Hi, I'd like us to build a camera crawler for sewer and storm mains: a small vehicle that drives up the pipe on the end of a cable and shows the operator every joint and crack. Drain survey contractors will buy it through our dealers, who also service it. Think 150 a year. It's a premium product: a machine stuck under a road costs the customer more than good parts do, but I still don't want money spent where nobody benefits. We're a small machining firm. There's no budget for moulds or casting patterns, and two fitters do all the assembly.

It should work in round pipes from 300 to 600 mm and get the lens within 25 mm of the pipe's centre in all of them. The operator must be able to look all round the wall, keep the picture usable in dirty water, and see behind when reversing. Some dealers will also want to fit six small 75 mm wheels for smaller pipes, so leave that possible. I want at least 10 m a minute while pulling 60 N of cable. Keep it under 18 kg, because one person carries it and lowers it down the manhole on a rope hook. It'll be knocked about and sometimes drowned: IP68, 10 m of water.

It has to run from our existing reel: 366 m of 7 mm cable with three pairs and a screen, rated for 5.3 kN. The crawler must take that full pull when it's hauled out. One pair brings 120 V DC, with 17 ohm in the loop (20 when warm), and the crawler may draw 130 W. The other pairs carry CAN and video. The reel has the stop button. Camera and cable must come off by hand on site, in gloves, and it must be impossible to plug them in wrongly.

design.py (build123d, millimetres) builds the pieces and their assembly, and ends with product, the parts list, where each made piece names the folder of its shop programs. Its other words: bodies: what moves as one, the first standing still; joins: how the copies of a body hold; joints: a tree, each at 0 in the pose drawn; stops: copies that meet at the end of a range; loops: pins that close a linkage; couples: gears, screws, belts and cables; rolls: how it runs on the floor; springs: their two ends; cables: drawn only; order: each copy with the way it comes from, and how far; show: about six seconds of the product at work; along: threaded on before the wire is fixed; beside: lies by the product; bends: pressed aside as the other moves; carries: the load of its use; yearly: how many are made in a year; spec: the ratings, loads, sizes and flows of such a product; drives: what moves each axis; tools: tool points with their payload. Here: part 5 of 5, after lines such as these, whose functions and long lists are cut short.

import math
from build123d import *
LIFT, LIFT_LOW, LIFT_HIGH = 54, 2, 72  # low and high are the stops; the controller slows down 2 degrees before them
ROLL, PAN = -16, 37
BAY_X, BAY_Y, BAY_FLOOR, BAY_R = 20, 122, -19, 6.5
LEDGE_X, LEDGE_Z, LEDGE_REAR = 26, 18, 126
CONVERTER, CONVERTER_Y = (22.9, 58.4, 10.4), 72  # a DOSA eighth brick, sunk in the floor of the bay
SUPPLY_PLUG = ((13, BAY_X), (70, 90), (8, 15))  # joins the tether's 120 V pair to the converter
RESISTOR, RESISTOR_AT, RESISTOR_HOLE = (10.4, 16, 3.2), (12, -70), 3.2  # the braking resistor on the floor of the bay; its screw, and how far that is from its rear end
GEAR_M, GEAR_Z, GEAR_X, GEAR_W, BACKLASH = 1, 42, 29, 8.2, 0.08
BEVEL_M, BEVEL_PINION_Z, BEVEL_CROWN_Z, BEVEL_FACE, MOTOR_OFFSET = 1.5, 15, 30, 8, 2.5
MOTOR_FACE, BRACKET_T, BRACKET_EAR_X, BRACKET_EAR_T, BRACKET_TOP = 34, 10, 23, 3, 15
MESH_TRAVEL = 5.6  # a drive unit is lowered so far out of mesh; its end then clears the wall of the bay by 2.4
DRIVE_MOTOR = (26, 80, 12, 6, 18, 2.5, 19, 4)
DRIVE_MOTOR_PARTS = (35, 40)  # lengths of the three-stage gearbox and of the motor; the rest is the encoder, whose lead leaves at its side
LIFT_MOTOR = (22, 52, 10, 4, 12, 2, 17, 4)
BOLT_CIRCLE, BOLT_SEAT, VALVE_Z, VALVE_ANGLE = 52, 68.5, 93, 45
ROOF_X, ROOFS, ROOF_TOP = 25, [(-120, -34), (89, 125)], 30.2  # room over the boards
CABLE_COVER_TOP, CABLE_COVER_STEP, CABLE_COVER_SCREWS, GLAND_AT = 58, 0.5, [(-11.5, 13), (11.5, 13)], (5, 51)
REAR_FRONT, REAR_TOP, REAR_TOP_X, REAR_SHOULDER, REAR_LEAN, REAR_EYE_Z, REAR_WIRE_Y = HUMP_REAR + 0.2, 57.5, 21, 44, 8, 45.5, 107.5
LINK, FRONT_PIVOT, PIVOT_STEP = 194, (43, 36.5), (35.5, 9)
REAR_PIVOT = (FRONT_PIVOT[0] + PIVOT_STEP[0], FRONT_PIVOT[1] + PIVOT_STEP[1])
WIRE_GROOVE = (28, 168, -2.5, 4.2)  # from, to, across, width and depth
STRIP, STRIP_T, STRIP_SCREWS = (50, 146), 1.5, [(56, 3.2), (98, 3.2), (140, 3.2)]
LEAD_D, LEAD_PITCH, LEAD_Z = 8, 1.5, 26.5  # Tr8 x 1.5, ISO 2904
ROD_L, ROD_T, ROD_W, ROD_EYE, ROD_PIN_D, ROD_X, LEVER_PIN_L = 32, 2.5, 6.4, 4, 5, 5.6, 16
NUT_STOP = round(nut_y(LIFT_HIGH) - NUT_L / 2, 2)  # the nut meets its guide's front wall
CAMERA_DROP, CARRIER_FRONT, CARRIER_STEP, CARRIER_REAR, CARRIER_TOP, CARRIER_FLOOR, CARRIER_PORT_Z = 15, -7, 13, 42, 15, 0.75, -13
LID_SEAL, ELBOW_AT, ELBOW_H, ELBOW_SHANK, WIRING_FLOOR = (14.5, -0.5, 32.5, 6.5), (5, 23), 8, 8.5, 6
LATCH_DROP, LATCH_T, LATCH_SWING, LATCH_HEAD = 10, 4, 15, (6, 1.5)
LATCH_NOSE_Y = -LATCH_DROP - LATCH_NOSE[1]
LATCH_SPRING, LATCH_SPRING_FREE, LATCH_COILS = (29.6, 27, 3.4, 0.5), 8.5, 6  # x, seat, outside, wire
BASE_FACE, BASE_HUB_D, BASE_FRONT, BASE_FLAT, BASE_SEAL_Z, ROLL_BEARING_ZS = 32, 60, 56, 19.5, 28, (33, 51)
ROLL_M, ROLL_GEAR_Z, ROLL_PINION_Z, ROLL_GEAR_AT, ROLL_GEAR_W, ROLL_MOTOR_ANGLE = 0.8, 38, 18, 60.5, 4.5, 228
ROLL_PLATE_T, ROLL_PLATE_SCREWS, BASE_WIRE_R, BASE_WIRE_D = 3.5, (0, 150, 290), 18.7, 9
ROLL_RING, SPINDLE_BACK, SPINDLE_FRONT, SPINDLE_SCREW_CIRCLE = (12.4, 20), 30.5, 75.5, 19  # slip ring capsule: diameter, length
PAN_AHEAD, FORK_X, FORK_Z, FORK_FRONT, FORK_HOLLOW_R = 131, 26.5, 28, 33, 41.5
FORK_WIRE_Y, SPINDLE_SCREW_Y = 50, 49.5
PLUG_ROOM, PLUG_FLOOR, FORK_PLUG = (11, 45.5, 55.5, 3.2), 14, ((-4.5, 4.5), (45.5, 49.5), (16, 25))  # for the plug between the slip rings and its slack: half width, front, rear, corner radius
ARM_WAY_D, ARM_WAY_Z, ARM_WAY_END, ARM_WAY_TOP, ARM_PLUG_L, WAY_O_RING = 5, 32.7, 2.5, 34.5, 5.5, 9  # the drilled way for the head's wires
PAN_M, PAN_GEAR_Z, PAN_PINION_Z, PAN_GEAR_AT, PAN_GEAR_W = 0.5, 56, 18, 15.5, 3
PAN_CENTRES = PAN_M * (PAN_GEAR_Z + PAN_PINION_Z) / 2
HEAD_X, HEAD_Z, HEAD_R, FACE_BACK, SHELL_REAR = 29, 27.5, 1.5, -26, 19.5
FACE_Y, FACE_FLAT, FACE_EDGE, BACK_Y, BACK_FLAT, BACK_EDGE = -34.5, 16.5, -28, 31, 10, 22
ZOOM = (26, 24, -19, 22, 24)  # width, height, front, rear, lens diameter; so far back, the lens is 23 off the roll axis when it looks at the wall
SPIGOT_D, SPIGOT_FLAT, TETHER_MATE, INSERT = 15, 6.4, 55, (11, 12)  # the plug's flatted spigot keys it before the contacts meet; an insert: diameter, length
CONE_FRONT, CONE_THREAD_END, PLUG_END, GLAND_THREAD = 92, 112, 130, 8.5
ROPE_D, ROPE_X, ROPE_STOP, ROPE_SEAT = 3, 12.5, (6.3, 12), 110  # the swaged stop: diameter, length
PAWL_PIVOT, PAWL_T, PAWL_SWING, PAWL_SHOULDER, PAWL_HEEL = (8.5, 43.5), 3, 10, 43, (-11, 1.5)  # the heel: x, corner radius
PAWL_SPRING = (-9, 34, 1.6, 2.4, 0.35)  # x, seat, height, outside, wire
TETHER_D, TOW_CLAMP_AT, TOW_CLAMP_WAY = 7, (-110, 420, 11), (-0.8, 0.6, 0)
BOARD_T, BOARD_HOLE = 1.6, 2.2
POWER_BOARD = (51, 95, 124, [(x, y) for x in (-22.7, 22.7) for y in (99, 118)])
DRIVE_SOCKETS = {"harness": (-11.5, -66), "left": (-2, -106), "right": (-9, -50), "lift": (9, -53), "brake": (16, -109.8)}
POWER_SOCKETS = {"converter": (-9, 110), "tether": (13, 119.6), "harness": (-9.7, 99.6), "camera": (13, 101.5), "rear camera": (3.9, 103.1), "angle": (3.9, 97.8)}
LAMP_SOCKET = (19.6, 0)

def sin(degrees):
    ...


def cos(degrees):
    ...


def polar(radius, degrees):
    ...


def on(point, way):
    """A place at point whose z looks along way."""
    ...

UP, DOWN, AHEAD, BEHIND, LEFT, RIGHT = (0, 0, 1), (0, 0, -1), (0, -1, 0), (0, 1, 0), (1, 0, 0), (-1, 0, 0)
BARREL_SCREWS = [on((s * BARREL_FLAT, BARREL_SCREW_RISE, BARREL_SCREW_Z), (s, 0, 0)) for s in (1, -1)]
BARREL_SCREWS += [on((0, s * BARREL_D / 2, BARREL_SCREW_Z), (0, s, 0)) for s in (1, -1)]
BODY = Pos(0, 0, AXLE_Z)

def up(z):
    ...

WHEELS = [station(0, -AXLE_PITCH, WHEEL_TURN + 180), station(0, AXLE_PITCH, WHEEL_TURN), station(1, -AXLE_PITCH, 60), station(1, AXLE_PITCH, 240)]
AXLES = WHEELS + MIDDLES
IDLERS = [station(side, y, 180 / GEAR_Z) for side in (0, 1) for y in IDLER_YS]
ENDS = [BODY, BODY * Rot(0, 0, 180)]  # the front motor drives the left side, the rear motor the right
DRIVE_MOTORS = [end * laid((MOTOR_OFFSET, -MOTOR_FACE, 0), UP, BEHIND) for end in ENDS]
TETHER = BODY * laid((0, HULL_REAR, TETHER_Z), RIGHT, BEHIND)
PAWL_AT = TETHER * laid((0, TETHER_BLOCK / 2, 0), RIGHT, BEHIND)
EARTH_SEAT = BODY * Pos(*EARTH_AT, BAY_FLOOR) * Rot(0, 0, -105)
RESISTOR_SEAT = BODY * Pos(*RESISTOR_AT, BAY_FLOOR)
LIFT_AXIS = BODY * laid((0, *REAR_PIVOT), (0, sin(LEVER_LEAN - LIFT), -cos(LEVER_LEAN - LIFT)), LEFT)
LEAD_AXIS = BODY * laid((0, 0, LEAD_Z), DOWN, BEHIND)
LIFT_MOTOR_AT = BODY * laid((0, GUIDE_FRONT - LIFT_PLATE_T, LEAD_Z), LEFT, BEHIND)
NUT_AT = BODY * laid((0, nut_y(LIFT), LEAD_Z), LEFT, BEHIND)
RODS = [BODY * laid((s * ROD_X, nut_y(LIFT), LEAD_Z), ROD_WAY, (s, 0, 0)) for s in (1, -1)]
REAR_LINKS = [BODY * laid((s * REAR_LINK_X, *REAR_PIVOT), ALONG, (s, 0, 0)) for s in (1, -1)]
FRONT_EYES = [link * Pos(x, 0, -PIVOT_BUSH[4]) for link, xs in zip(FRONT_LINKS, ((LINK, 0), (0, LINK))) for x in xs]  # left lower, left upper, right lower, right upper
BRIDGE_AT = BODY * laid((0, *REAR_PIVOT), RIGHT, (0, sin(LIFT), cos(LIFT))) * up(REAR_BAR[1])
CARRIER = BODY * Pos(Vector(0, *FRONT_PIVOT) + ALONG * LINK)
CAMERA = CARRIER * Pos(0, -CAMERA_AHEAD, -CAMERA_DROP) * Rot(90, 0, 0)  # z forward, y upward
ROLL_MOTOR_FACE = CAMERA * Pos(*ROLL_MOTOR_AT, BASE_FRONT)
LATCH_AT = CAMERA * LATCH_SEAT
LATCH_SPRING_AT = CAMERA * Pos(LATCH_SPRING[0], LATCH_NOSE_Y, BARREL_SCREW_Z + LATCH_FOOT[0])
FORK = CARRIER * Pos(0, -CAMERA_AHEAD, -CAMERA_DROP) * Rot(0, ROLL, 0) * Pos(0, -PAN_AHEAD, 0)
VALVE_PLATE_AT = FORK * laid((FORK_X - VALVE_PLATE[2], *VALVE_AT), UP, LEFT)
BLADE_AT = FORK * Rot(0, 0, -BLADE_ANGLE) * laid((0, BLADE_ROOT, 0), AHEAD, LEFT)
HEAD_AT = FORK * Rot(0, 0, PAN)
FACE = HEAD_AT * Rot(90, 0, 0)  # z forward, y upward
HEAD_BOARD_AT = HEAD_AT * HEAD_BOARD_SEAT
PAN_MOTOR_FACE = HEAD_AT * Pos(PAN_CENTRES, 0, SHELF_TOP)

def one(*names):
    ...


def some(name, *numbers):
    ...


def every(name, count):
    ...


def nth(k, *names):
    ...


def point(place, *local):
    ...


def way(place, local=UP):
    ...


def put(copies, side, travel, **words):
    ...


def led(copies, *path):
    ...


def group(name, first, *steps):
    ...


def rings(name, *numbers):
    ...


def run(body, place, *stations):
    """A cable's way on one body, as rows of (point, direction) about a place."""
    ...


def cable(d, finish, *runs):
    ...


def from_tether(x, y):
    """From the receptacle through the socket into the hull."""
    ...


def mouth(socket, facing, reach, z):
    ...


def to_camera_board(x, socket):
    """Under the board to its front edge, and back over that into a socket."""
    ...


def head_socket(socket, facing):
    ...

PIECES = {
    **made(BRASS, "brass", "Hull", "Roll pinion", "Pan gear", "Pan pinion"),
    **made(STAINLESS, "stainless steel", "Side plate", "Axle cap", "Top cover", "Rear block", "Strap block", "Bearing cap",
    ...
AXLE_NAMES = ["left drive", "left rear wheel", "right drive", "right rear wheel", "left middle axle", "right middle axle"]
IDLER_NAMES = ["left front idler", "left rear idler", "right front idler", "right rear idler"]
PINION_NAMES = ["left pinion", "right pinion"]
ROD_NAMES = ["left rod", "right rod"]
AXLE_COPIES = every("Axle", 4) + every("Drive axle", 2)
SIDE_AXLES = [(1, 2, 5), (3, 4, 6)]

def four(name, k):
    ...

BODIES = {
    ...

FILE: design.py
    **{name: nth(k, "Bevel pinion", "Pinion bearing inner", "Drive motor shaft") for k, name in enumerate(PINION_NAMES, 1)},
    "lead screw": one("Lead screw", "Collar set screw", "Lift motor shaft"),
    "lead nut": one("Lead nut"),
    **{name: nth(k, "Lift rod") for k, name in enumerate(ROD_NAMES, 1)},
    "rear links": one("Lift shaft", "Lift lever", "Lever pin", "Lever key", "Lever circlip", "Angle ring", "Left rear link", "Right rear link", "Groove cover", "Link bridge") + every("Lift bearing inner", 2)
    + every("Crank", 2) + every("Link centre screw", 2) + every("Crank screw", 2) + every("Groove cover screw", 3) + every("Bridge screw", 4) + some("Pivot bush", 5, 6),
    "left front link": ["Front link-1", *some("Pivot bush", 1, 2)],
    "right front link": ["Front link-2", *some("Pivot bush", 3, 4)],
    "carrier": one("Carrier", "Lead connector", "Connector nut", "Carrier lid", "Lid O-ring", "Camera socket", "Carrier O-ring", "Coupling O-ring", "Clocking pin", "Camera receptacle", "Camera insert",
                   "Lock ring", "Camera base", "Barrel O-ring", "Barrel", "Ring pawl screw", "Ring pawl spring", "Roll seal", "Camera board", "Roll slip ring core", "Roll motor plate", "Roll motor")
    + some("Pivot screw", 2, 4, 5, 6) + every("Buffer", 2) + every("Lid screw", 4) + every("Camera socket screw", 4) + every("Barrel screw", 4) + every("Board spacer", 2)
    + every("Camera board screw", 2) + every("Roll bearing outer", 2) + every("Roll plate screw", 3) + every("Roll motor screw", 2),
    "roll pinion": one("Roll pinion", "Roll motor shaft"),
    "ring pawl": one("Ring pawl"),
    "fork": one("Roll spindle", "Roll gear", "Roll clutch", "Roll spacer", "Spindle circlip", "Roll slip ring", "Spindle O-ring", "Fork base", "Fork plug", "Plug room O-ring", "Valve plate", "Wiper bar",
                "Wiper blade", "Upper arm", "Lower arm", "Arm plug", "Valve O-ring", "Upper trunnion", "Wire way O-ring", "Lower trunnion", "Trunnion pin", "Pan slip ring", "Pan gear", "Pan clutch")
    + ["Fill valve-2"] + every("Roll bearing inner", 2) + every("Spindle screw", 4) + every("Valve plate screw", 2) + every("Wiper screw", 2) + every("Arm screw", 8) + every("Arm dowel", 4)
    + every("Arm root screw", 2) + every("Bumper", 2) + every("Bumper screw", 2) + every("Trunnion screw", 2) + every("Home magnet", 2) + every("Pan bearing inner", 2),
    "head": one("Head shell", "Face plate", "Head back", "Lens gasket", "Lens window", "Lens retainer", "Lamp board", "Head shelf", "Head board", "Zoom block", "Pan motor", "Pan slip ring core")
    + every("Pan bearing outer", 2) + every("Pan seal", 2) + every("Head O-ring", 2) + every("Head screw", 8) + every("Lamp window", 2) + every("Wing window", 2)
    + every("Lamp board screw", 4) + every("Head board screw", 2) + every("Shelf screw", 2) + every("Zoom block screw", 3) + every("Pan motor screw", 2),
    "pan pinion": one("Pan pinion", "Pan motor shaft"),
    "pawl": one("Pawl"),
}

PRESSED = [
    *[pair for side, axles in enumerate(SIDE_AXLES, 1) for k in axles for pair in (
        (f"Hull bearing outer-{k}", "Hull-1"), (f"Axle seal-{k}", f"Side plate-{side}"),
        (f"Hull bearing inner-{k}", AXLE_COPIES[k - 1]), (f"Plate bearing inner-{k}", AXLE_COPIES[k - 1]), (f"Axle gear-{k}", AXLE_COPIES[k - 1]))],
    *[pair for k in (1, 2, 3, 4) for pair in (
        (f"Idler pin-{k}", "Hull-1"), (f"Bracket dowel-{k}", "Hull-1"), (f"Arm dowel-{k}", "Fork base-1"), nth(k, "Idler bush", "Idler gear"), nth(k, "Tyre", "Wheel hub"), nth(k, "Tyre valve", "Rim"))],
    *[pair for k in (1, 2) for pair in (
        nth(k, "Crown pin", "Drive axle"), nth(k, "Pinion bearing inner", "Bevel pinion"), (f"Cover dowel-{k}", "Hull-1"), (f"Guide dowel-{k}", "Nut guide-1"),
        nth(k, "Lift seal", "Bearing cap"), (f"Lift bearing outer-{k}", "Top cover-1"), (f"Lift bearing inner-{k}", "Lift shaft-1"),
        (f"Roll bearing outer-{k}", "Camera base-1"), (f"Roll bearing inner-{k}", "Roll spindle-1"), (f"Pan bearing outer-{k}", "Head shell-1"), (f"Pan seal-{k}", "Head shell-1"))],
    *zip(every("Pivot bush", 6), some("Front link", 1, 1, 2, 2) + one("Left rear link", "Right rear link")),
    one("Collar bush", "Nut guide"), one("Tail bush", "Nut guide"), one("Lift lever", "Lift shaft"), one("Lever pin", "Lift lever"),
    one("Roll clutch", "Roll spindle"), one("Roll clutch", "Roll gear"), one("Pan clutch", "Lower trunnion"), one("Pan clutch", "Pan gear"), ("Pan bearing inner-2", "Lower trunnion-1"),
    one("Clocking pin", "Camera socket"), one("Roll seal", "Barrel"), one("Trunnion pin", "Lower trunnion"), one("Wire bush", "Top cover"),
    one("Tether face O-ring", "Tether socket"), one("Coupling O-ring", "Camera socket"),
]
GLUED = [
    one("Rear window", "Rear block"), one("Rear camera", "Rear block"), one("Tether receptacle", "Tether socket"), one("Tether insert", "Tether plug"),
    one("Camera receptacle", "Camera socket"), one("Camera insert", "Camera base"), one("Angle ring", "Lift shaft"), one("Angle reader", "Nut guide"),
    one("Roll slip ring", "Roll spindle"), one("Pan slip ring", "Upper trunnion"), one("Roll pinion", "Roll motor shaft"), one("Pan pinion", "Pan motor shaft"),
    one("Wiper blade", "Wiper bar"), one("Arm plug", "Upper arm"), one("Home magnet", "Fork base"), ("Home magnet-2", "Upper arm-1"),
    one("Pan bearing inner", "Upper trunnion"), *[nth(k, "Bevel pinion", "Drive motor shaft") for k in (1, 2)],
    one("Supply plug", "Hull"), one("Fork plug", "Fork base"), one("Gap pad", "Hull"), one("Converter", "Gap pad"),  # on adhesive pads
    *[(window, "Face plate-1") for window in every("Lamp window", 2) + every("Wing window", 2)],
]
SEWN = [(tack, "Strap-1") for tack in every("Bar tack", 4)] + [one("Reflective tape", "Strap")]


def hinge(name, on_body, moves, place, axis, **words):
    return {"name": name, "type": "hinge", "on": on_body, "moves": moves, "at": point(place, 0, 0, 0), "axis": list(axis), **words}


def gears(follower, driver, ratio, *between):
    return {"follows": follower, "drive": driver, "ratio": ratio, "between": list(between)}


LIFT_RANGE = [LIFT_LOW - LIFT, LIFT_HIGH - LIFT]
GEAR_TRAINS = [[((AXLE_NAMES, IDLER_NAMES)[n % 2][k - 1], f"{('Axle', 'Idler')[n % 2]} gear-{k}") for n, k in enumerate(train)] for train in ((1, 1, 5, 2, 2), (3, 3, 6, 4, 4))]
OUT = [LEFT, RIGHT]
ROLLED, PANNED = way(FORK), way(FACE)  # the pan axis, and where the lens looks


def back(direction):
    return [-v for v in direction]


def side_steps(side):
    out, axles, idlers, n = OUT[side], SIDE_AXLES[side], (2 * side + 1, 2 * side + 2), side + 1
    steps = [put(rings("Hull bearing", k), out, 30) for k in axles] + [put(some("Idler pin", *idlers), out, 30)]
    for k in axles:
        steps += [group(f"axle {k}", AXLE_COPIES[k - 1], put(f"Axle key-{k}", way(AXLES[k - 1], LEFT), 10), put(f"Axle gear-{k}", back(out), 35), put(f"Axle circlip-{k}", back(out), 25),
                        put(rings("Plate bearing", k), out, 25)),
                  put(f"@axle {k}", out, 45)]
    for k in idlers:
        steps += [group(f"idler {k}", f"Idler gear-{k}", put(f"Idler bush-{k}", out, 15)), put(f"@idler {k}", out, 20)]
    return steps + [
        led(f"Bevel crown-{n}", Vector(out) * -9.5, (0, 0, 55)), put(f"Crown pin-{n}", UP, 40),
        group(f"side {n}", f"Side plate-{n}", put(f"Side O-ring-{n}", back(out), 5)),
        put(f"@side {n}", out, 30), put(some("Side plate screw", *range(14 * side + 1, 14 * side + 15)), out, 15), put(some("Axle seal", *axles), out, 20)]


def motor_steps(n):
    ahead = way(ENDS[n - 1], AHEAD)
    return [group(f"pinion {n}", f"Bevel pinion-{n}", put(rings("Pinion bearing", n), ahead, 10)),
            group(f"drive {n}", f"Motor bracket-{n}", put(nth(n, "Drive motor", "Drive motor shaft"), ahead, 45), put(four("Drive motor screw", n), back(ahead), 30),
                  put(f"@pinion {n}", back(ahead), 35)),
            led(f"@drive {n}", Vector(ahead) * MESH_TRAVEL, (0, 0, 55))]


def wheel_steps(k):
    out = OUT[k > 2]
    return [group(f"wheel {k}", f"Wheel hub-{k}", put(nth(k, "Tyre", "Inner tube"), out, 50), put(f"Rim-{k}", out, 30),
                  led(nth(k, "Tyre valve", "Valve cap"), Vector(way(WHEELS[k - 1] * Rot(0, 0, VALVE_ANGLE), RIGHT)) * 5, Vector(out) * 25),
                  put(four("Rim bolt", k), back(out), 40), put(four("Rim nut", k), out, 25)),
            put(f"@wheel {k}", out, 60)]


ORDER = [
    {"put": ["Hull-1"]}, put("Gap pad-1", UP, 65), put("Converter-1", UP, 60), put("Converter bar-1", UP, 50), put(every("Converter screw", 2), UP, 55),
    group("socket", "Tether socket-1", put("Tether spigot O-ring-1", AHEAD, 6, in_place="opened"), put("Tether face O-ring-1", BEHIND, 5, in_place="opened"), put("Tether receptacle-1", BEHIND, 25),
          put("Pawl spring-1", BEHIND, 15), put("Pawl-1", UP, 10), put("Pawl screw-1", UP, 12)),
    put("@socket", BEHIND, 15), put(every("Tether socket screw", 4), BEHIND, 70),
    *[put(name, UP, 55) for name in one("Earth terminal", "Earth washer", "Earth screw", "Supply plug", "Braking resistor", "Resistor screw")],
    *side_steps(0), *side_steps(1), *motor_steps(1), *motor_steps(2),
    put(every("Bracket dowel", 4) + every("Cover dowel", 2), UP, 20), put(every("Bracket screw", 8), UP, 20), put(one("Drive board", "Power board"), UP, 15), put(every("Board screw", 8), UP, 20),
    group("lever", "Lift lever-1", put("Lever pin-1", LEFT, 20)),
    group("linkage", "Lead nut-1", put("Lift rod-1", LEFT, 6), put("@lever", RIGHT, 20), put("Lift rod-2", RIGHT, 6)),
    group("lift motor", "Lift motor plate-1", put(one("Lift motor", "Lift motor shaft"), AHEAD, 20), put(every("Lift motor screw", 4), BEHIND, 15)),
    # The lead screw's two bushes are sized in line to 0.04 over their journals, once they are pressed in
    group("lift drive", "Nut guide-1", put("Collar bush-1", AHEAD, 15), put("Tail bush-1", BEHIND, 35), put(every("Guide dowel", 2), UP, 10), put("@linkage", UP, 20),
          put("Lead screw-1", AHEAD, 50), put("Thrust washer-1", AHEAD, 5), put("@lift motor", AHEAD, 20), put(every("Lift plate screw", 2), AHEAD, 15),
          put("Collar set screw-1", DOWN, 12), put("Angle reader-1", UP, 25)),
    group("lift shaft", "Lift shaft-1", put("Lever key-1", way(LIFT_AXIS, LEFT), 10)),
    group("rear block", "Rear block-1", put("Rear camera-1", BEHIND, 35), put("Rear window-1", BEHIND, 12), put("Fill valve-1", UP, 10), put("Rear block O-ring-1", DOWN, 5)),
    group("cover", "Top cover-1", put("@lift drive", DOWN, 40), put(every("Guide screw", 4), DOWN, 20),
          put("@lift shaft", LEFT, 70), put("Lever circlip-1", RIGHT, 35), put("Angle ring-1", RIGHT, 30), put("Wire bush-1", UP, 8),
          *[step for n, out in enumerate(OUT, 1) for step in (
              put(rings("Lift bearing", n), out, 20), put(f"Cap O-ring-{n}", out, 15), put(f"Bearing cap-{n}", out, 15), put(f"Lift seal-{n}", out, 12), put(four("Bearing cap screw", n), out, 20))],
          put("@rear block", UP, 30), put(every("Rear block screw", 2), DOWN, 20), put("Cable gland-1", AHEAD, 10)),

    # The cover is held 60 over the hull while its leads are plugged in; the camera's lead slides in its gland, which is tightened afterwards
    put("Deck O-ring-1", UP, 5), put("@cover", UP, 60), put(every("Cover screw", 10), UP, 20), put(every("Tail screw", 2), DOWN, 60),
    put("Strap block-1", UP, 15), put(every("Strap block screw", 6), UP, 20),
    group("strap", "Strap-1", put("Reflective tape-1", UP, 15), put(every("Bar tack", 4), LEFT, 20, in_place="threaded"), put(every("Strap sleeve", 2), LEFT, 20)),
    put("@strap", UP, 15), put(every("Strap screw", 2), RIGHT, 35),
    put("Cable cover-1", UP, 20), put(every("Cable cover screw", 2), UP, 20),
    group("left link", "Left rear link-1", put("Pivot bush-5", RIGHT, 8), put("Groove cover-1", RIGHT, 5), put(every("Groove cover screw", 3), RIGHT, 8)),
    group("right link", "Right rear link-1", put("Pivot bush-6", LEFT, 8)),
    *[step for n, out in enumerate(OUT, 1) for step in (
        put(f"Crank-{n}", out, 15), put(("@left link", "@right link")[n - 1], out, 15), put(nth(n, "Link centre screw", "Crank screw"), out, 20))],
    put("Link bridge-1", way(BRIDGE_AT), 10), put(every("Bridge screw", 4), way(BRIDGE_AT), 10),
    group("coupling", "Camera socket-1", put(one("Clocking pin", "Camera receptacle"), AHEAD, 20), put("Coupling O-ring-1", AHEAD, 5, in_place="opened"),
          put("Lock ring-1", BEHIND, 25)),
    group("carrier", "Carrier-1", put("Lead connector-1", DOWN, 12), put("Connector nut-1", UP, 12), put(every("Buffer", 2), DOWN, 10),
          put("Lid O-ring-1", UP, 5), put("Carrier lid-1", UP, 10), put(every("Lid screw", 4), UP, 15),
          put("Carrier O-ring-1", AHEAD, 5), put("@coupling", AHEAD, 15), put(every("Camera socket screw", 4), AHEAD, 25)),
    put("@carrier", AHEAD, 30),
    *[step for n, out in enumerate(OUT, 1) for step in (
        put(f"Pivot screw-{n + 4}", out, 20), group(f"front link {n}", f"Front link-{n}", put(some("Pivot bush", 2 * n - 1, 2 * n), back(out), 8)),
        put(f"@front link {n}", out, 15), put(some("Pivot screw", 2 * n - 1, 2 * n), out, 20))],
    group("roll motor", "Roll motor plate-1", put(one("Roll motor", "Roll motor shaft"), BEHIND, 15), put(every("Roll motor screw", 2), AHEAD, 10), put("Roll pinion-1", AHEAD, 10)),
    group("spindle", "Roll spindle-1", put("Roll clutch-1", BEHIND, 40), put("Roll gear-1", BEHIND, 40), put("@roll motor", BEHIND, 40),
          put(rings("Roll bearing", 2), BEHIND, 40), put("Roll spacer-1", BEHIND, 35), put(rings("Roll bearing", 1), BEHIND, 25),
          put("Spindle circlip-1", BEHIND, 15), put(one("Roll slip ring", "Roll slip ring core"), BEHIND, 35), put("Spindle O-ring-1", AHEAD, 5)),
    group("barrel", "Barrel-1", put("Roll seal-1", AHEAD, 8)),
    group("back", "Head back-1", put("Head shelf-1", PANNED, 10), put(every("Shelf screw", 2), PANNED, 12),
          put("Head board-1", way(HEAD_BOARD_AT), 10), put(every("Head board screw", 2), way(HEAD_BOARD_AT), 10),
          put(one("Pan motor", "Pan motor shaft"), ROLLED, 15), put(every("Pan motor screw", 2), back(ROLLED), 10), put("Pan pinion-1", back(ROLLED), 8),
          led("Zoom block-1", Vector(PANNED) * 4, Vector(ROLLED) * 30), put(every("Zoom block screw", 3), back(ROLLED), 12)),
    group("face", "Face plate-1", put(every("Lamp window", 2) + every("Wing window", 2), PANNED, 10),
          *[put(name, back(PANNED), 10) for name in one("Lens gasket", "Lens window", "Lens retainer", "Lamp board")], put(every("Lamp board screw", 4), back(PANNED), 8)),
    group("upper trunnion", "Upper trunnion-1", put(one("Pan slip ring", "Pan slip ring core"), ROLLED, 15), put("Wire way O-ring-1", ROLLED, 5)),
    group("head", "Head shell-1", *[step for n, out in enumerate((ROLLED, back(ROLLED)), 1) for step in (put(rings("Pan bearing", n), out, 12), put(f"Pan seal-{n}", out, 8))],
          put("Lower trunnion-1", back(ROLLED), 20), put("Trunnion pin-1", back(ROLLED), 8),
          *[led(name, Vector(ROLLED) * 8, Vector(PANNED) * 50) for name in one("Pan clutch", "Pan gear")],
          put("Head O-ring-2", back(PANNED), 5), led("@back", Vector(ROLLED) * 3.5, Vector(PANNED) * -55), put(some("Head screw", 5, 6, 7, 8), back(PANNED), 20)),
    group("upper arm", "Upper arm-1", put("Bumper-1", AHEAD, 20), put("Bumper screw-1", ROLLED, 12), put("Arm plug-1", BEHIND, 10), put("Home magnet-2", back(ROLLED), 6),
          put("@upper trunnion", back(ROLLED), 10), put(every("Trunnion screw", 2), back(ROLLED), 15)),
    group("lower arm", "Lower arm-1", put("Bumper-2", AHEAD, 20), put("Bumper screw-2", back(ROLLED), 12)),
    group("fork base", "Fork base-1", put("Home magnet-1", BEHIND, 6), put(some("Arm dowel", 1, 2), ROLLED, 8), put(some("Arm dowel", 3, 4), back(ROLLED), 8)),
    group("camera", "Camera base-1", put("Camera insert-1", BEHIND, 15), put("@spindle", AHEAD, 45), put(every("Roll plate screw", 3), AHEAD, 20),
          put(every("Board spacer", 2), UP, 10), put("Camera board-1", UP, 10), put(every("Camera board screw", 2), UP, 15), put("Barrel O-ring-1", AHEAD, 40, in_place="opened"),
          put("@barrel", AHEAD, 60), *[put(f"Barrel screw-{k}", way(CAMERA * screw), 12) for k, screw in enumerate(BARREL_SCREWS, 1)],
          put("Ring pawl spring-1", BEHIND, 20), put("Ring pawl-1", LEFT, 12), put("Ring pawl screw-1", LEFT, 15),
          put("@fork base", AHEAD, 15), put(every("Spindle screw", 4), AHEAD, 30),
          put("Valve O-ring-1", way(VALVE_PLATE_AT), 5), put("Valve plate-1", way(VALVE_PLATE_AT), 5), put(every("Valve plate screw", 2), way(VALVE_PLATE_AT), 10), put("Fill valve-2", way(VALVE_PLATE_AT), 10),
          put("Wiper bar-1", AHEAD, 15), put("Wiper blade-1", way(BLADE_AT, LEFT), 15), put(every("Wiper screw", 2), AHEAD, 15),
          put("@lower arm", back(ROLLED), 15), put(some("Arm screw", 5, 6, 7, 8) + every("Arm root screw", 2), back(ROLLED), 20),
          put("@head", ROLLED, 70), put("Fork plug-1", ROLLED, 15), put("Plug room O-ring-1", ROLLED, 5), put("@upper arm", ROLLED, 15), put(some("Arm screw", 1, 2, 3, 4), ROLLED, 15),
          # The slip ring's lead and the lamp's are plugged in through the open face
          put("Head O-ring-1", PANNED, 10), put("@face", PANNED, 25), put(some("Head screw", 1, 2, 3, 4), PANNED, 20)),
    put("@camera", AHEAD, 25),
    *[step for k, out in zip((1, 2), OUT) for step in (put(f"Axle cap-{k}", out, 20), put(f"Axle washer-{k + 4}", out, 10), put(f"Axle screw-{k + 4}", out, 20))],
    *[step for k in (1, 2, 3, 4) for step in (*wheel_steps(k), put(f"Axle washer-{k}", OUT[k > 2], 55), put(f"Axle screw-{k}", OUT[k > 2], 65))],
    group("cone", "Tether cone-1", put(every("Rope stop", 2), AHEAD, 25)),
    group("plug", "Tether plug-1", put("Tether insert-1", AHEAD, 15), put("Tether nut-1", BEHIND, 85), put("@cone", BEHIND, 45), put("Tether gland-1", BEHIND, 12)),
    put("@plug", BEHIND, 20), put("Tow clamp-1", UP, 30),
]

LINK_WAY = (WIRE_GROOVE[2] * -1, WIRE_GROOVE[3] / 2)  # the middle of the left rear link's groove
TOW_AT = on(TOW_CLAMP_AT, TOW_CLAMP_WAY)
CONVERTER_REAR = CONVERTER_Y + CONVERTER[1] / 2
SH_Z, PH_Z = LEDGE_Z + BOARD_T + 1.7, LEDGE_Z + BOARD_T + 2.7  # the middle of a small and of a large side-entry socket in the hull
LOOP_Z, ENCODER_Y, ENCODER_R = ROOF_TOP - 1.3, MOTOR_FACE + (DRIVE_MOTOR[1] + sum(DRIVE_MOTOR_PARTS)) / 2, (DRIVE_MOTOR[0] - 3) / 2

# Supply: 120 V DC from the reel on one pair of the tether. With every bridge at its limit the converter takes 130 W; 366 m of tether (17 ohm, 20 at 65 deg C) then leave it 97 V (92 V),
#   and could bring 212 W (180 W). The converter has its own fuse and is cooled by the hull's floor. The reel's stop button cuts this pair, and with it every drive; the controllers' watchdogs stop the motors
#   when CAN messages cease. The other two pairs carry CAN and video, and the screen earths the hull by a screw of its own. The reel and its controls are left out.
# The tether's end is the live one, and so has the sockets. In the hull its wires end in two plugs and the earth's ring, all of which pass through the socket's hole.
# Rails: 36 V, 3.3 A at most from the converter (5.6 A) through the 4 A fuse of the power board; 2.9 A of it go on by two pairs of the harness's 2 A contacts to the drive board's three bridges;
#   12 V, 0.8 A from the power board's step-down to the camera and the rear camera; 5 V, 20 mA on the power board for the video switch, the video's line driver and the angle reader;
#   3.3 V, 0.1 A from a step-down each on the drive board and the camera board, and 20 mA from a regulator on the head board, for controllers, encoders and sensors.
# Power board: CAN's terminator, a balanced line driver with pre-emphasis for the analogue HD video (the reel's receiver equalises the rest), and surge diodes on both pairs.
# Drive board: a 3.6 A bridge and an encoder input for each wheel motor (0.7 A, limited to 1.25 A, on 2 A contacts) and for the lift motor (limited to 0.42 A), each by its own lead;
#   a chopper, which from 38.8 V puts the braking resistor (0.8 A, 32 W, cooled by the hull) across the rail by its own lead: hauled in until its tyres slip, the crawler gives back 25 W;
#   the rail's voltage, by which the controller eases off the drives and tells the reel to slow down;
#   the lift's angle reader, by way of the power board and the harness; pressure (to 30 bar), humidity, temperature and tilt sensors on the board.
# Camera board, fed by the camera lead and the coupling: a bridge and an encoder input for the roll motor (0.17 A, limited to 0.22 A) by its lead;
#   the roll's home sensor and the camera's pressure sensor on the board; 12 V, video and a serial line through both slip rings to the head board.
# Head board: a bridge and an encoder input for the pan motor (0.08 A, limited to 0.11 A), the lamp switch (0.2 A), and 12 V, video and commands for the zoom block (0.25 A),
#   each by its own lead; the pan's home sensor on the board.
# Plugs of one board differ where their pins do: the rear camera has JST SH 3 and the angle reader SH 4; on the camera board the coupling has SH 6 and the slip ring SH 7;
#   the roll and pan motors have JST SUR 6 (0.5 A).
# There are no brakes: the bridges short the wheel motors, and the lead screw holds the lift.
CABLES = [
    # The tether hangs slack between its gland and the clamp, so that the ropes take the pull
    cable(TETHER_D, "#d42a35 rubber", run("hull", TETHER, ((0, 0, TETHER_MATE + INSERT[1]), UP), ((0, 0, 178), UP)), run("hull", Pos(), ((0, 372, 62), (-0.2, 0.5, -0.85)), ((-50, 385, 16), (-0.95, 0.15, -0.3))),
          run("hull", TOW_AT, ((0, 0, -16), UP), ((0, 0, 16), UP)), run("hull", Pos(), ((-170, 465, TETHER_D / 2), TOW_CLAMP_WAY))),
    *[cable(ROPE_D, "stainless steel", run("hull", TETHER, ((s * ROPE_X, 0, ROPE_SEAT - ROPE_STOP[1]), UP), ((s * ROPE_X, 0, PLUG_END), UP), ((s * 8 + 10, -16, 170), (0.4, -0.5, 1))),
            run("hull", TOW_AT, ((0, s * 9, -8), UP))) for s in (-1, 1)],
    cable(2, "grey plastic", from_tether(0, 1.8), run("hull", BODY, ((2.6, 123, 17.6), (0.5, -0.7, 0.6)), (mouth(POWER_SOCKETS["tether"], RIGHT, 2.5, SH_Z), LEFT))),
    cable(2.5, "red plastic", from_tether(-1.8, -1), run("hull", BODY, ((6, 120, 12), (0.7, -0.7, 0)), ((16.5, 104, 11.5), AHEAD), ((16.5, SUPPLY_PLUG[1][1], 11.5), AHEAD))),
    cable(2.5, "red plastic", run("hull", BODY, ((16.5, SUPPLY_PLUG[1][0], 11.5), AHEAD), ((16.5, 55, 0), (0, -0.4, -1)), ((9, 47, BAY_FLOOR), (-0.5, -0.3, -1)))),
    # The earth wire and the converter's lead lie at the rear wall and in the left corner, out of the rear motor's way in
    cable(1.6, "green and yellow plastic", from_tether(1.8, -1), run("hull", BODY, ((-1, 124, 5), (0.3, -0.3, -0.9)), ((6, 121.1, -3), (0.85, -0.15, -0.45)), ((14.2, 117, -9.5), (0.45, -0.35, -0.8))),
          run("hull", EARTH_SEAT, ((0, 9, 1.7), AHEAD), ((0, 5, 1.7), AHEAD))),
    cable(2.5, "red plastic", run("hull", BODY, ((8, CONVERTER_REAR - 2, BAY_FLOOR), (0.3, 0.8, 0.5)), ((14, 110, -9), (0.1, 0.65, 0.75)), ((12.5, 119.3, 2), (-0.55, 0.35, 0.75)), ((3.5, 121, 8), (-0.85, 0, 0.5)),
                                  ((-4.5, 121.4, 15.5), (-0.45, -0.1, 0.9)), (mouth(POWER_SOCKETS["converter"], BEHIND, 3.5, PH_Z), (-0.3, -1, 0.1)))),
    # The harness and the right motor's lead lie side by side over the right ledge, clear of the lift's drive and the bevel gears
    cable(3.5, "grey plastic", run("hull", BODY, ((-16, POWER_BOARD[1] + 1, PH_Z), (-1, -1, 0)), ((-24, 78, 23), AHEAD), ((-24, 40, 24.7), AHEAD), ((-24, -38, 24.7), AHEAD),
                                   ((-17, DRIVE_SOCKETS["harness"][1] + 3.5, PH_Z), (0.3, -1, 0)))),
    cable(2.5, "black plastic", run("hull", BODY, ((MOTOR_OFFSET - ENCODER_R, -ENCODER_Y, 0), (-1, 0, 0.3)), ((-15.3, -114.5, 7.5), (-0.15, -0.55, 0.8)), ((-11.8, -119.6, 16), (0.55, -0.3, 0.8)),
                                    ((-4.6, -117.3, 22), (0.6, 0.75, 0.25)), (mouth(DRIVE_SOCKETS["left"], AHEAD, 3.5, PH_Z), BEHIND))),
    cable(2.5, "black plastic", run("hull", BODY, ((-MOTOR_OFFSET - ENCODER_R * cos(45), ENCODER_Y, ENCODER_R * sin(45)), (-0.7, -0.4, 0.55)), ((-16.5, 101, 12), (-0.2, -1, 0)), ((-17.8, 77, 12), AHEAD),
                                    ((-18.3, 65, 18.6), (-0.15, -0.7, 0.7)), ((-20.9, 53, 24.5), AHEAD), ((-20.9, -27, 24.5), AHEAD), ((-13, DRIVE_SOCKETS["right"][1] + 3.5, PH_Z), (0.2, -1, 0)))),
    cable(1.6, "red plastic", run("hull", RESISTOR_SEAT, ((0, RESISTOR_HOLE - RESISTOR[1], RESISTOR[2] / 2), AHEAD)),
          run("hull", BODY, ((16.5, -106, -17), (0.1, -1, 0.1)), ((17.5, -116, -6), (0, -0.15, 1)), ((17.3, -119.3, 17), UP), (mouth(DRIVE_SOCKETS["brake"], AHEAD, 3.5, PH_Z), BEHIND))),
    # The cover's three leads have 70 to 100 of slack each, so that they can be plugged in with the cover raised; it lies in loops under the cover's roof
    cable(2, "black plastic", run("hull", LIFT_MOTOR_AT, ((5, 2, -LIFT_MOTOR[1]), DOWN)),
          run("hull", BODY, ((3, -49, LOOP_Z), AHEAD), ((3, -72, LOOP_Z), AHEAD), ((13, -82, LOOP_Z), LEFT), ((23, -72, LOOP_Z), BEHIND), ((23, -48, 26), (0, 1, -0.2)), ((16, -40, 23.3), (-1, 0, -0.15)),
              (mouth(DRIVE_SOCKETS["lift"], BEHIND, 3.5, PH_Z), AHEAD))),
    cable(1.5, "grey plastic", run("hull", BODY, ((-9.6, REAR_PIVOT[0] + 4, 35), BEHIND), ((-9.3, 87.5, 35.3), BEHIND), ((-9.8, 92.5, 31), (-0.35, 0.2, -0.9)), ((-17, 95, 27), (-0.9, 0.4, 0)), ((-23.5, 104, LOOP_Z), BEHIND),
                                   ((-23.5, 116, LOOP_Z), BEHIND), ((-16, 123.5, LOOP_Z), LEFT), ((-10, 123.5, LOOP_Z), LEFT), ((-4, 117, LOOP_Z), AHEAD), ((-4.5, 103, LOOP_Z), AHEAD), ((0, 98, 28.3), (0.9, -0.2, -0.3)),
                                   ((*POWER_SOCKETS["angle"], 24.5), (0.3, 0, -1)))),
    cable(1.5, "black plastic", run("hull", BODY, ((0, 110, 45), (0, -0.6, -1)), ((0, REAR_WIRE_Y - 0.5, 38), DOWN), ((0, REAR_WIRE_Y - 0.3, 32), (0, 0.2, -1)), ((0.8, 113, 27.5), (0.2, 1, 0)), ((12, 123.5, LOOP_Z), LEFT),
                                    ((23.5, 114, LOOP_Z), AHEAD), ((23.5, 99, LOOP_Z), AHEAD), ((16.5, 92.5, LOOP_Z), RIGHT), ((7, 99.5, 28.3), (-0.55, 0.8, -0.25)), ((*POWER_SOCKETS["rear camera"], 24.5), (-0.2, 0.2, -1)))),
    # The camera lead has a free loop at each end of the link: the lower has slack for the raised lift, the upper for the lowered one
    cable(3, "black rubber", run("hull", BODY, (mouth(POWER_SOCKETS["camera"], AHEAD, 2.5, SH_Z), AHEAD), ((11.8, 83, 29.3), AHEAD), ((11.8, 75, 29), AHEAD), ((10, 66.8, 33.2), (-0.35, -0.5, 0.8)),
                                 ((7.6, 64.3, 43), (-0.2, -0.25, 0.95)), ((GLAND_AT[0], 55, GLAND_AT[1]), AHEAD), ((GLAND_AT[0], 44.5, GLAND_AT[1]), AHEAD),
                                 ((2.5, 33, 58.5), (-0.2, -0.35, 0.85)), ((-0.5, 35.5, 71), (-0.1, 0.7, 0.75)), ((5.5, 51, 75.5), (0.75, 0.65, -0.25))),
          run("rear links", REAR_LINKS[0], ((STRIP[0] - 8, LINK_WAY[0], -1), (0.7, 0.05, 0.65)), ((STRIP[0], *LINK_WAY), LEFT), ((STRIP[1], *LINK_WAY), LEFT),
              ((STRIP[1] + 8.5, 2, -1.5), (0.7, -0.25, -0.65)), ((STRIP[1] + 13.5, -3.5, -12), (0.1, -0.3, -0.95)), ((STRIP[1] + 22, -4, -23), (0.9, 0.2, -0.35))),
          run("carrier", CARRIER, ((ELBOW_AT[0], ELBOW_AT[1] + 11, CARRIER_FLOOR - 4.5), AHEAD))),
    cable(2, "grey plastic", run("carrier", CARRIER, ((*ELBOW_AT, CARRIER_FLOOR + ELBOW_SHANK), (0, -0.8, 1)), ((2.5, 15, 13), (-0.3, -1, 0)), ((0, 6.5, 5), DOWN), ((0, 6.5, -7), DOWN), ((0, -3, -CAMERA_DROP), AHEAD))),
    cable(1.5, "grey plastic", run("carrier", CAMERA, ((0, 3, 19), (0, 0.3, 1)), ((0, 11, 24), (0, 1, 0.1)), ((0, BASE_WIRE_R + 1.5, 31), UP), *to_camera_board(0, "coupling"))),
    cable(1.5, "grey plastic", run("carrier", CAMERA, ((1, 0, 26.5), (0, 0.7, -0.7)), ((1.7, 11.5, 24.3), (0, 1, 0.1)), ((1.7, BASE_WIRE_R + 1, 31), UP), *to_camera_board(1.7, "slip ring"))),
    cable(1.2, "black plastic", run("carrier", CAMERA, ((*polar(15.5, ROLL_MOTOR_ANGLE), 24), (0, 1, 0)), ((-1.7, 11, 25.5), (0.3, 1, 0.1)), ((-1.7, BASE_WIRE_R + 1, 31), UP), *to_camera_board(-1.7, "roll"))),
    cable(1.5, "grey plastic", run("fork", FORK, ((0, PAN_AHEAD - SPINDLE_BACK - ROLL_RING[1], 0), AHEAD), ((0, FORK_WIRE_Y + 4.5, 0), AHEAD), ((0, FORK_WIRE_Y - 0.5, 5), UP),
                                   ((0, 48.5, FORK_PLUG[2][0]), (0, -0.2, 1)))),
    cable(1.5, "grey plastic", run("fork", FORK, ((0, 48.5, FORK_PLUG[2][1]), (0, 0.3, 1)), ((0, 49.2, 28.2), UP), ((0, 44.5, ARM_WAY_Z), AHEAD), ((0, 6, ARM_WAY_Z), AHEAD), ((0, 1, 30.6), (0, -1, -0.8)))),
    cable(1.5, "grey plastic", run("head", HEAD_AT, ((0, -0.5, 17.5), (0, -0.5, -1)), ((-1.5, -5.5, 14), (-0.4, -1, 0)), ((-9, -18, 14.5), (-0.3, -1, 0)), ((-15, -23.5, 12), (-0.75, 0, -0.65))),
          head_socket("slip ring", AHEAD)),
    cable(1, "grey plastic", run("head", HEAD_AT, ((LAMP_SOCKET[0], FACE_BACK + 1.6, -2), DOWN), ((LAMP_SOCKET[0] - 1, -23.5, -8), (-0.3, 0.2, -1)), ((11, -22, -14), RIGHT), ((-11, -22, -14), RIGHT),
                                 ((-17.8, -22.5, -7), UP)), head_socket("lamp", AHEAD)),
    cable(1, "grey plastic", run("head", HEAD_AT, ((-8, ZOOM[3], 8.5), (-1, 1, 0)), ((-13, ZOOM[3] + 1.6, 8.5), RIGHT)), head_socket("zoom", BEHIND)),
    cable(1, "grey plastic", run("head", HEAD_AT, ((PAN_CENTRES, 4.5, 12), (0, 1, -0.5)), ((17.3, 14, 6.5), (-0.1, 1, -0.3)), ((11, ZOOM[3] + 2, 4.5), RIGHT), ((-11, ZOOM[3] + 2, 3), RIGHT)), head_socket("pan", BEHIND)),
]

product = {
    "name": "Sewer inspection crawler",
    "yearly": 150,
    "pieces": PIECES,
    "bodies": BODIES,
    "joins": [[*pair, how] for how, pairs in (("press", PRESSED), ("glue", GLUED), ("sew", SEWN)) for pair in pairs],
    "joints": [
        *[hinge(name, "hull", name, place * up(GEAR_X), LEFT) for name, place in zip(AXLE_NAMES + IDLER_NAMES, AXLES + IDLERS)],
        *[hinge(name, "hull", name, place, BEHIND) for name, place in zip(PINION_NAMES, DRIVE_MOTORS)],
        hinge("lift", "hull", "rear links", LIFT_AXIS, RIGHT, range=LIFT_RANGE),
        *[hinge(name, "rear links", name, rod * Pos(ROD_L, 0), LEFT) for name, rod in zip(ROD_NAMES, RODS)],
        {"name": "lead nut", "type": "slide", "on": "hull", "moves": "lead nut", "at": point(NUT_AT, 0, 0, 0), "axis": list(BEHIND)},
        hinge("lead screw", "hull", "lead screw", LEAD_AXIS * up(NUT_STOP), BEHIND),
        hinge("carrier", "rear links", "carrier", CARRIER * Pos(0, *PIVOT_STEP), LEFT),
        hinge("left front link", "hull", "left front link", FRONT_EYES[0], RIGHT),
        hinge("right front link", "hull", "right front link", FRONT_EYES[2], RIGHT),
        hinge("camera roll", "carrier", "fork", CAMERA * up(BASE_FRONT), AHEAD),
        hinge("roll pinion", "carrier", "roll pinion", ROLL_MOTOR_FACE, AHEAD),
        hinge("head pan", "fork", "head", FORK, ROLLED),
        hinge("pan pinion", "head", "pan pinion", PAN_MOTOR_FACE, ROLLED),
        hinge("pawl", "hull", "pawl", PAWL_AT * Pos(*PAWL_PIVOT), UP, range=[0, PAWL_SWING]),
        hinge("ring pawl", "carrier", "ring pawl", LATCH_AT, LEFT, range=[0, LATCH_SWING]),
    ],
    "stops": [{"joint": joint, "at": at, "between": one(*pair)} for joint, at, *pair in (
        ("lift", LIFT_RANGE[0], "Buffer", "Top cover"), ("lift", LIFT_RANGE[1], "Lead nut", "Nut guide"), ("pawl", 0, "Pawl", "Tether nut"), ("pawl", PAWL_SWING, "Pawl", "Tether socket"),
        ("ring pawl", 0, "Ring pawl", "Lock ring"), ("ring pawl", LATCH_SWING, "Ring pawl", "Barrel"))],
    "springs": [{"copy": "Pawl spring-1", "from": ["hull", point(PAWL_AT, *PAWL_SPRING[:3])], "to": ["pawl", point(PAWL_AT, PAWL_SPRING[0], PAWL_SHOULDER, PAWL_SPRING[2])]},
                {"copy": "Ring pawl spring-1", "from": ["ring pawl", point(LATCH_SPRING_AT, 0, 0, 0)], "to": ["carrier", point(CAMERA, LATCH_SPRING[0], LATCH_NOSE_Y, LATCH_SPRING[1])]}],
    "loops": [{"between": [link, "carrier"], "at": point(eye, 0, 0, 0), "axis": list(LEFT)} for link, eye in (("left front link", FRONT_EYES[1]), ("right front link", FRONT_EYES[3]))]
    + [{"between": [name, "lead nut"], "at": point(rod, 0, 0, 0), "axis": list(LEFT)} for name, rod in zip(ROD_NAMES, RODS)],
    "couples": [
        *[gears(follower[0], driver[0], -1, follower[1], driver[1]) for train in GEAR_TRAINS for driver, follower in zip(train, train[1:])],
        *[gears(PINION_NAMES[k], AXLE_NAMES[4 + k], BEVEL_CROWN_Z / BEVEL_PINION_Z, *nth(k + 1, "Bevel pinion", "Bevel crown")) for k in (0, 1)],
        gears("lead screw", "lead nut", -360 / LEAD_PITCH, *one("Lead screw", "Lead nut")),
        gears("roll pinion", "camera roll", -ROLL_GEAR_Z / ROLL_PINION_Z, *one("Roll pinion", "Roll gear")),
        gears("pan pinion", "head pan", PAN_GEAR_Z / PAN_PINION_Z, *one("Pan pinion", "Pan gear")),
    ],
    # Each wheel motor drives its side's middle axle, and all three axles through the idlers; it is listed at the front wheel
    # A wheel motor gives 27 mN m at 0.7 A and runs free at 8400 rpm; it is geared 276:1, at 75% in the gearbox and 90% in bevels and spurs
    # Each peak is what the bridge's current limit allows
    "drives": [
        *[{"joint": AXLE_NAMES[2 * k - 2], "by": nth(k, "Drive motor", "Drive motor shaft"), "rated": 5, "peak": 9, "speed": 180} for k in (1, 2)],
        {"joint": "lift", "by": one("Lift motor", "Lift motor shaft"), "rated": 5, "peak": 8.5, "speed": 10},
        {"joint": "camera roll", "by": one("Roll motor", "Roll motor shaft"), "rated": 0.7, "peak": 0.95, "speed": 55},
        {"joint": "head pan", "by": one("Pan motor", "Pan motor shaft"), "rated": 0.4, "peak": 0.55, "speed": 57},
    ],
    "tools": [{"on": "Lens window-1", "at": point(HEAD_AT, 0, FACE_Y, 0), "payload_kg": 0}],  # the camera is all that the lift carries
    "rolls": {"along": list(AHEAD), "wheels": [[AXLE_NAMES[k], f"Tyre-{k + 1}"] for k in range(4)]},
    "bends": [["Wiper blade-1", piece] for piece in one("Head shell", "Face plate", "Head back", "Lens window") + every("Wing window", 2)],
    "carries": [{"on": ["Strap-1"], "newtons": 1240, "way": list(UP)}],  # 7 times the 18 kg limit, as for textile slings: someone may stand below
    "cables": CABLES,
    "beside": ["Tow clamp-1"],  # it grips the tether and the two ropes
    "order": ORDER,
    "show": [
        {"move": {"camera roll": ROLL, "head pan": -PAN, "lift": LIFT_RANGE[0]}, "seconds": 1.2},
        {"light": True, "seconds": 0.3},
        {"move": {"roll": 300}, "seconds": 1.8},
        {"move": {"lift": LIFT_RANGE[1]}, "seconds": 1.2},
        {"move": {"head pan": 90 - PAN}, "seconds": 0.7},
        {"move": {"camera roll": 360 + ROLL}, "seconds": 1.6},
        {"move": {"head pan": 360 - PAN}, "seconds": 1.2},
    ],
    "spec": {"grams": 15000, "volts": 120, "watts": 130, "ip": 68, "loads": [{"on": "Tether cone-1", "newtons": 5300, "way": list(BEHIND)}]},
}
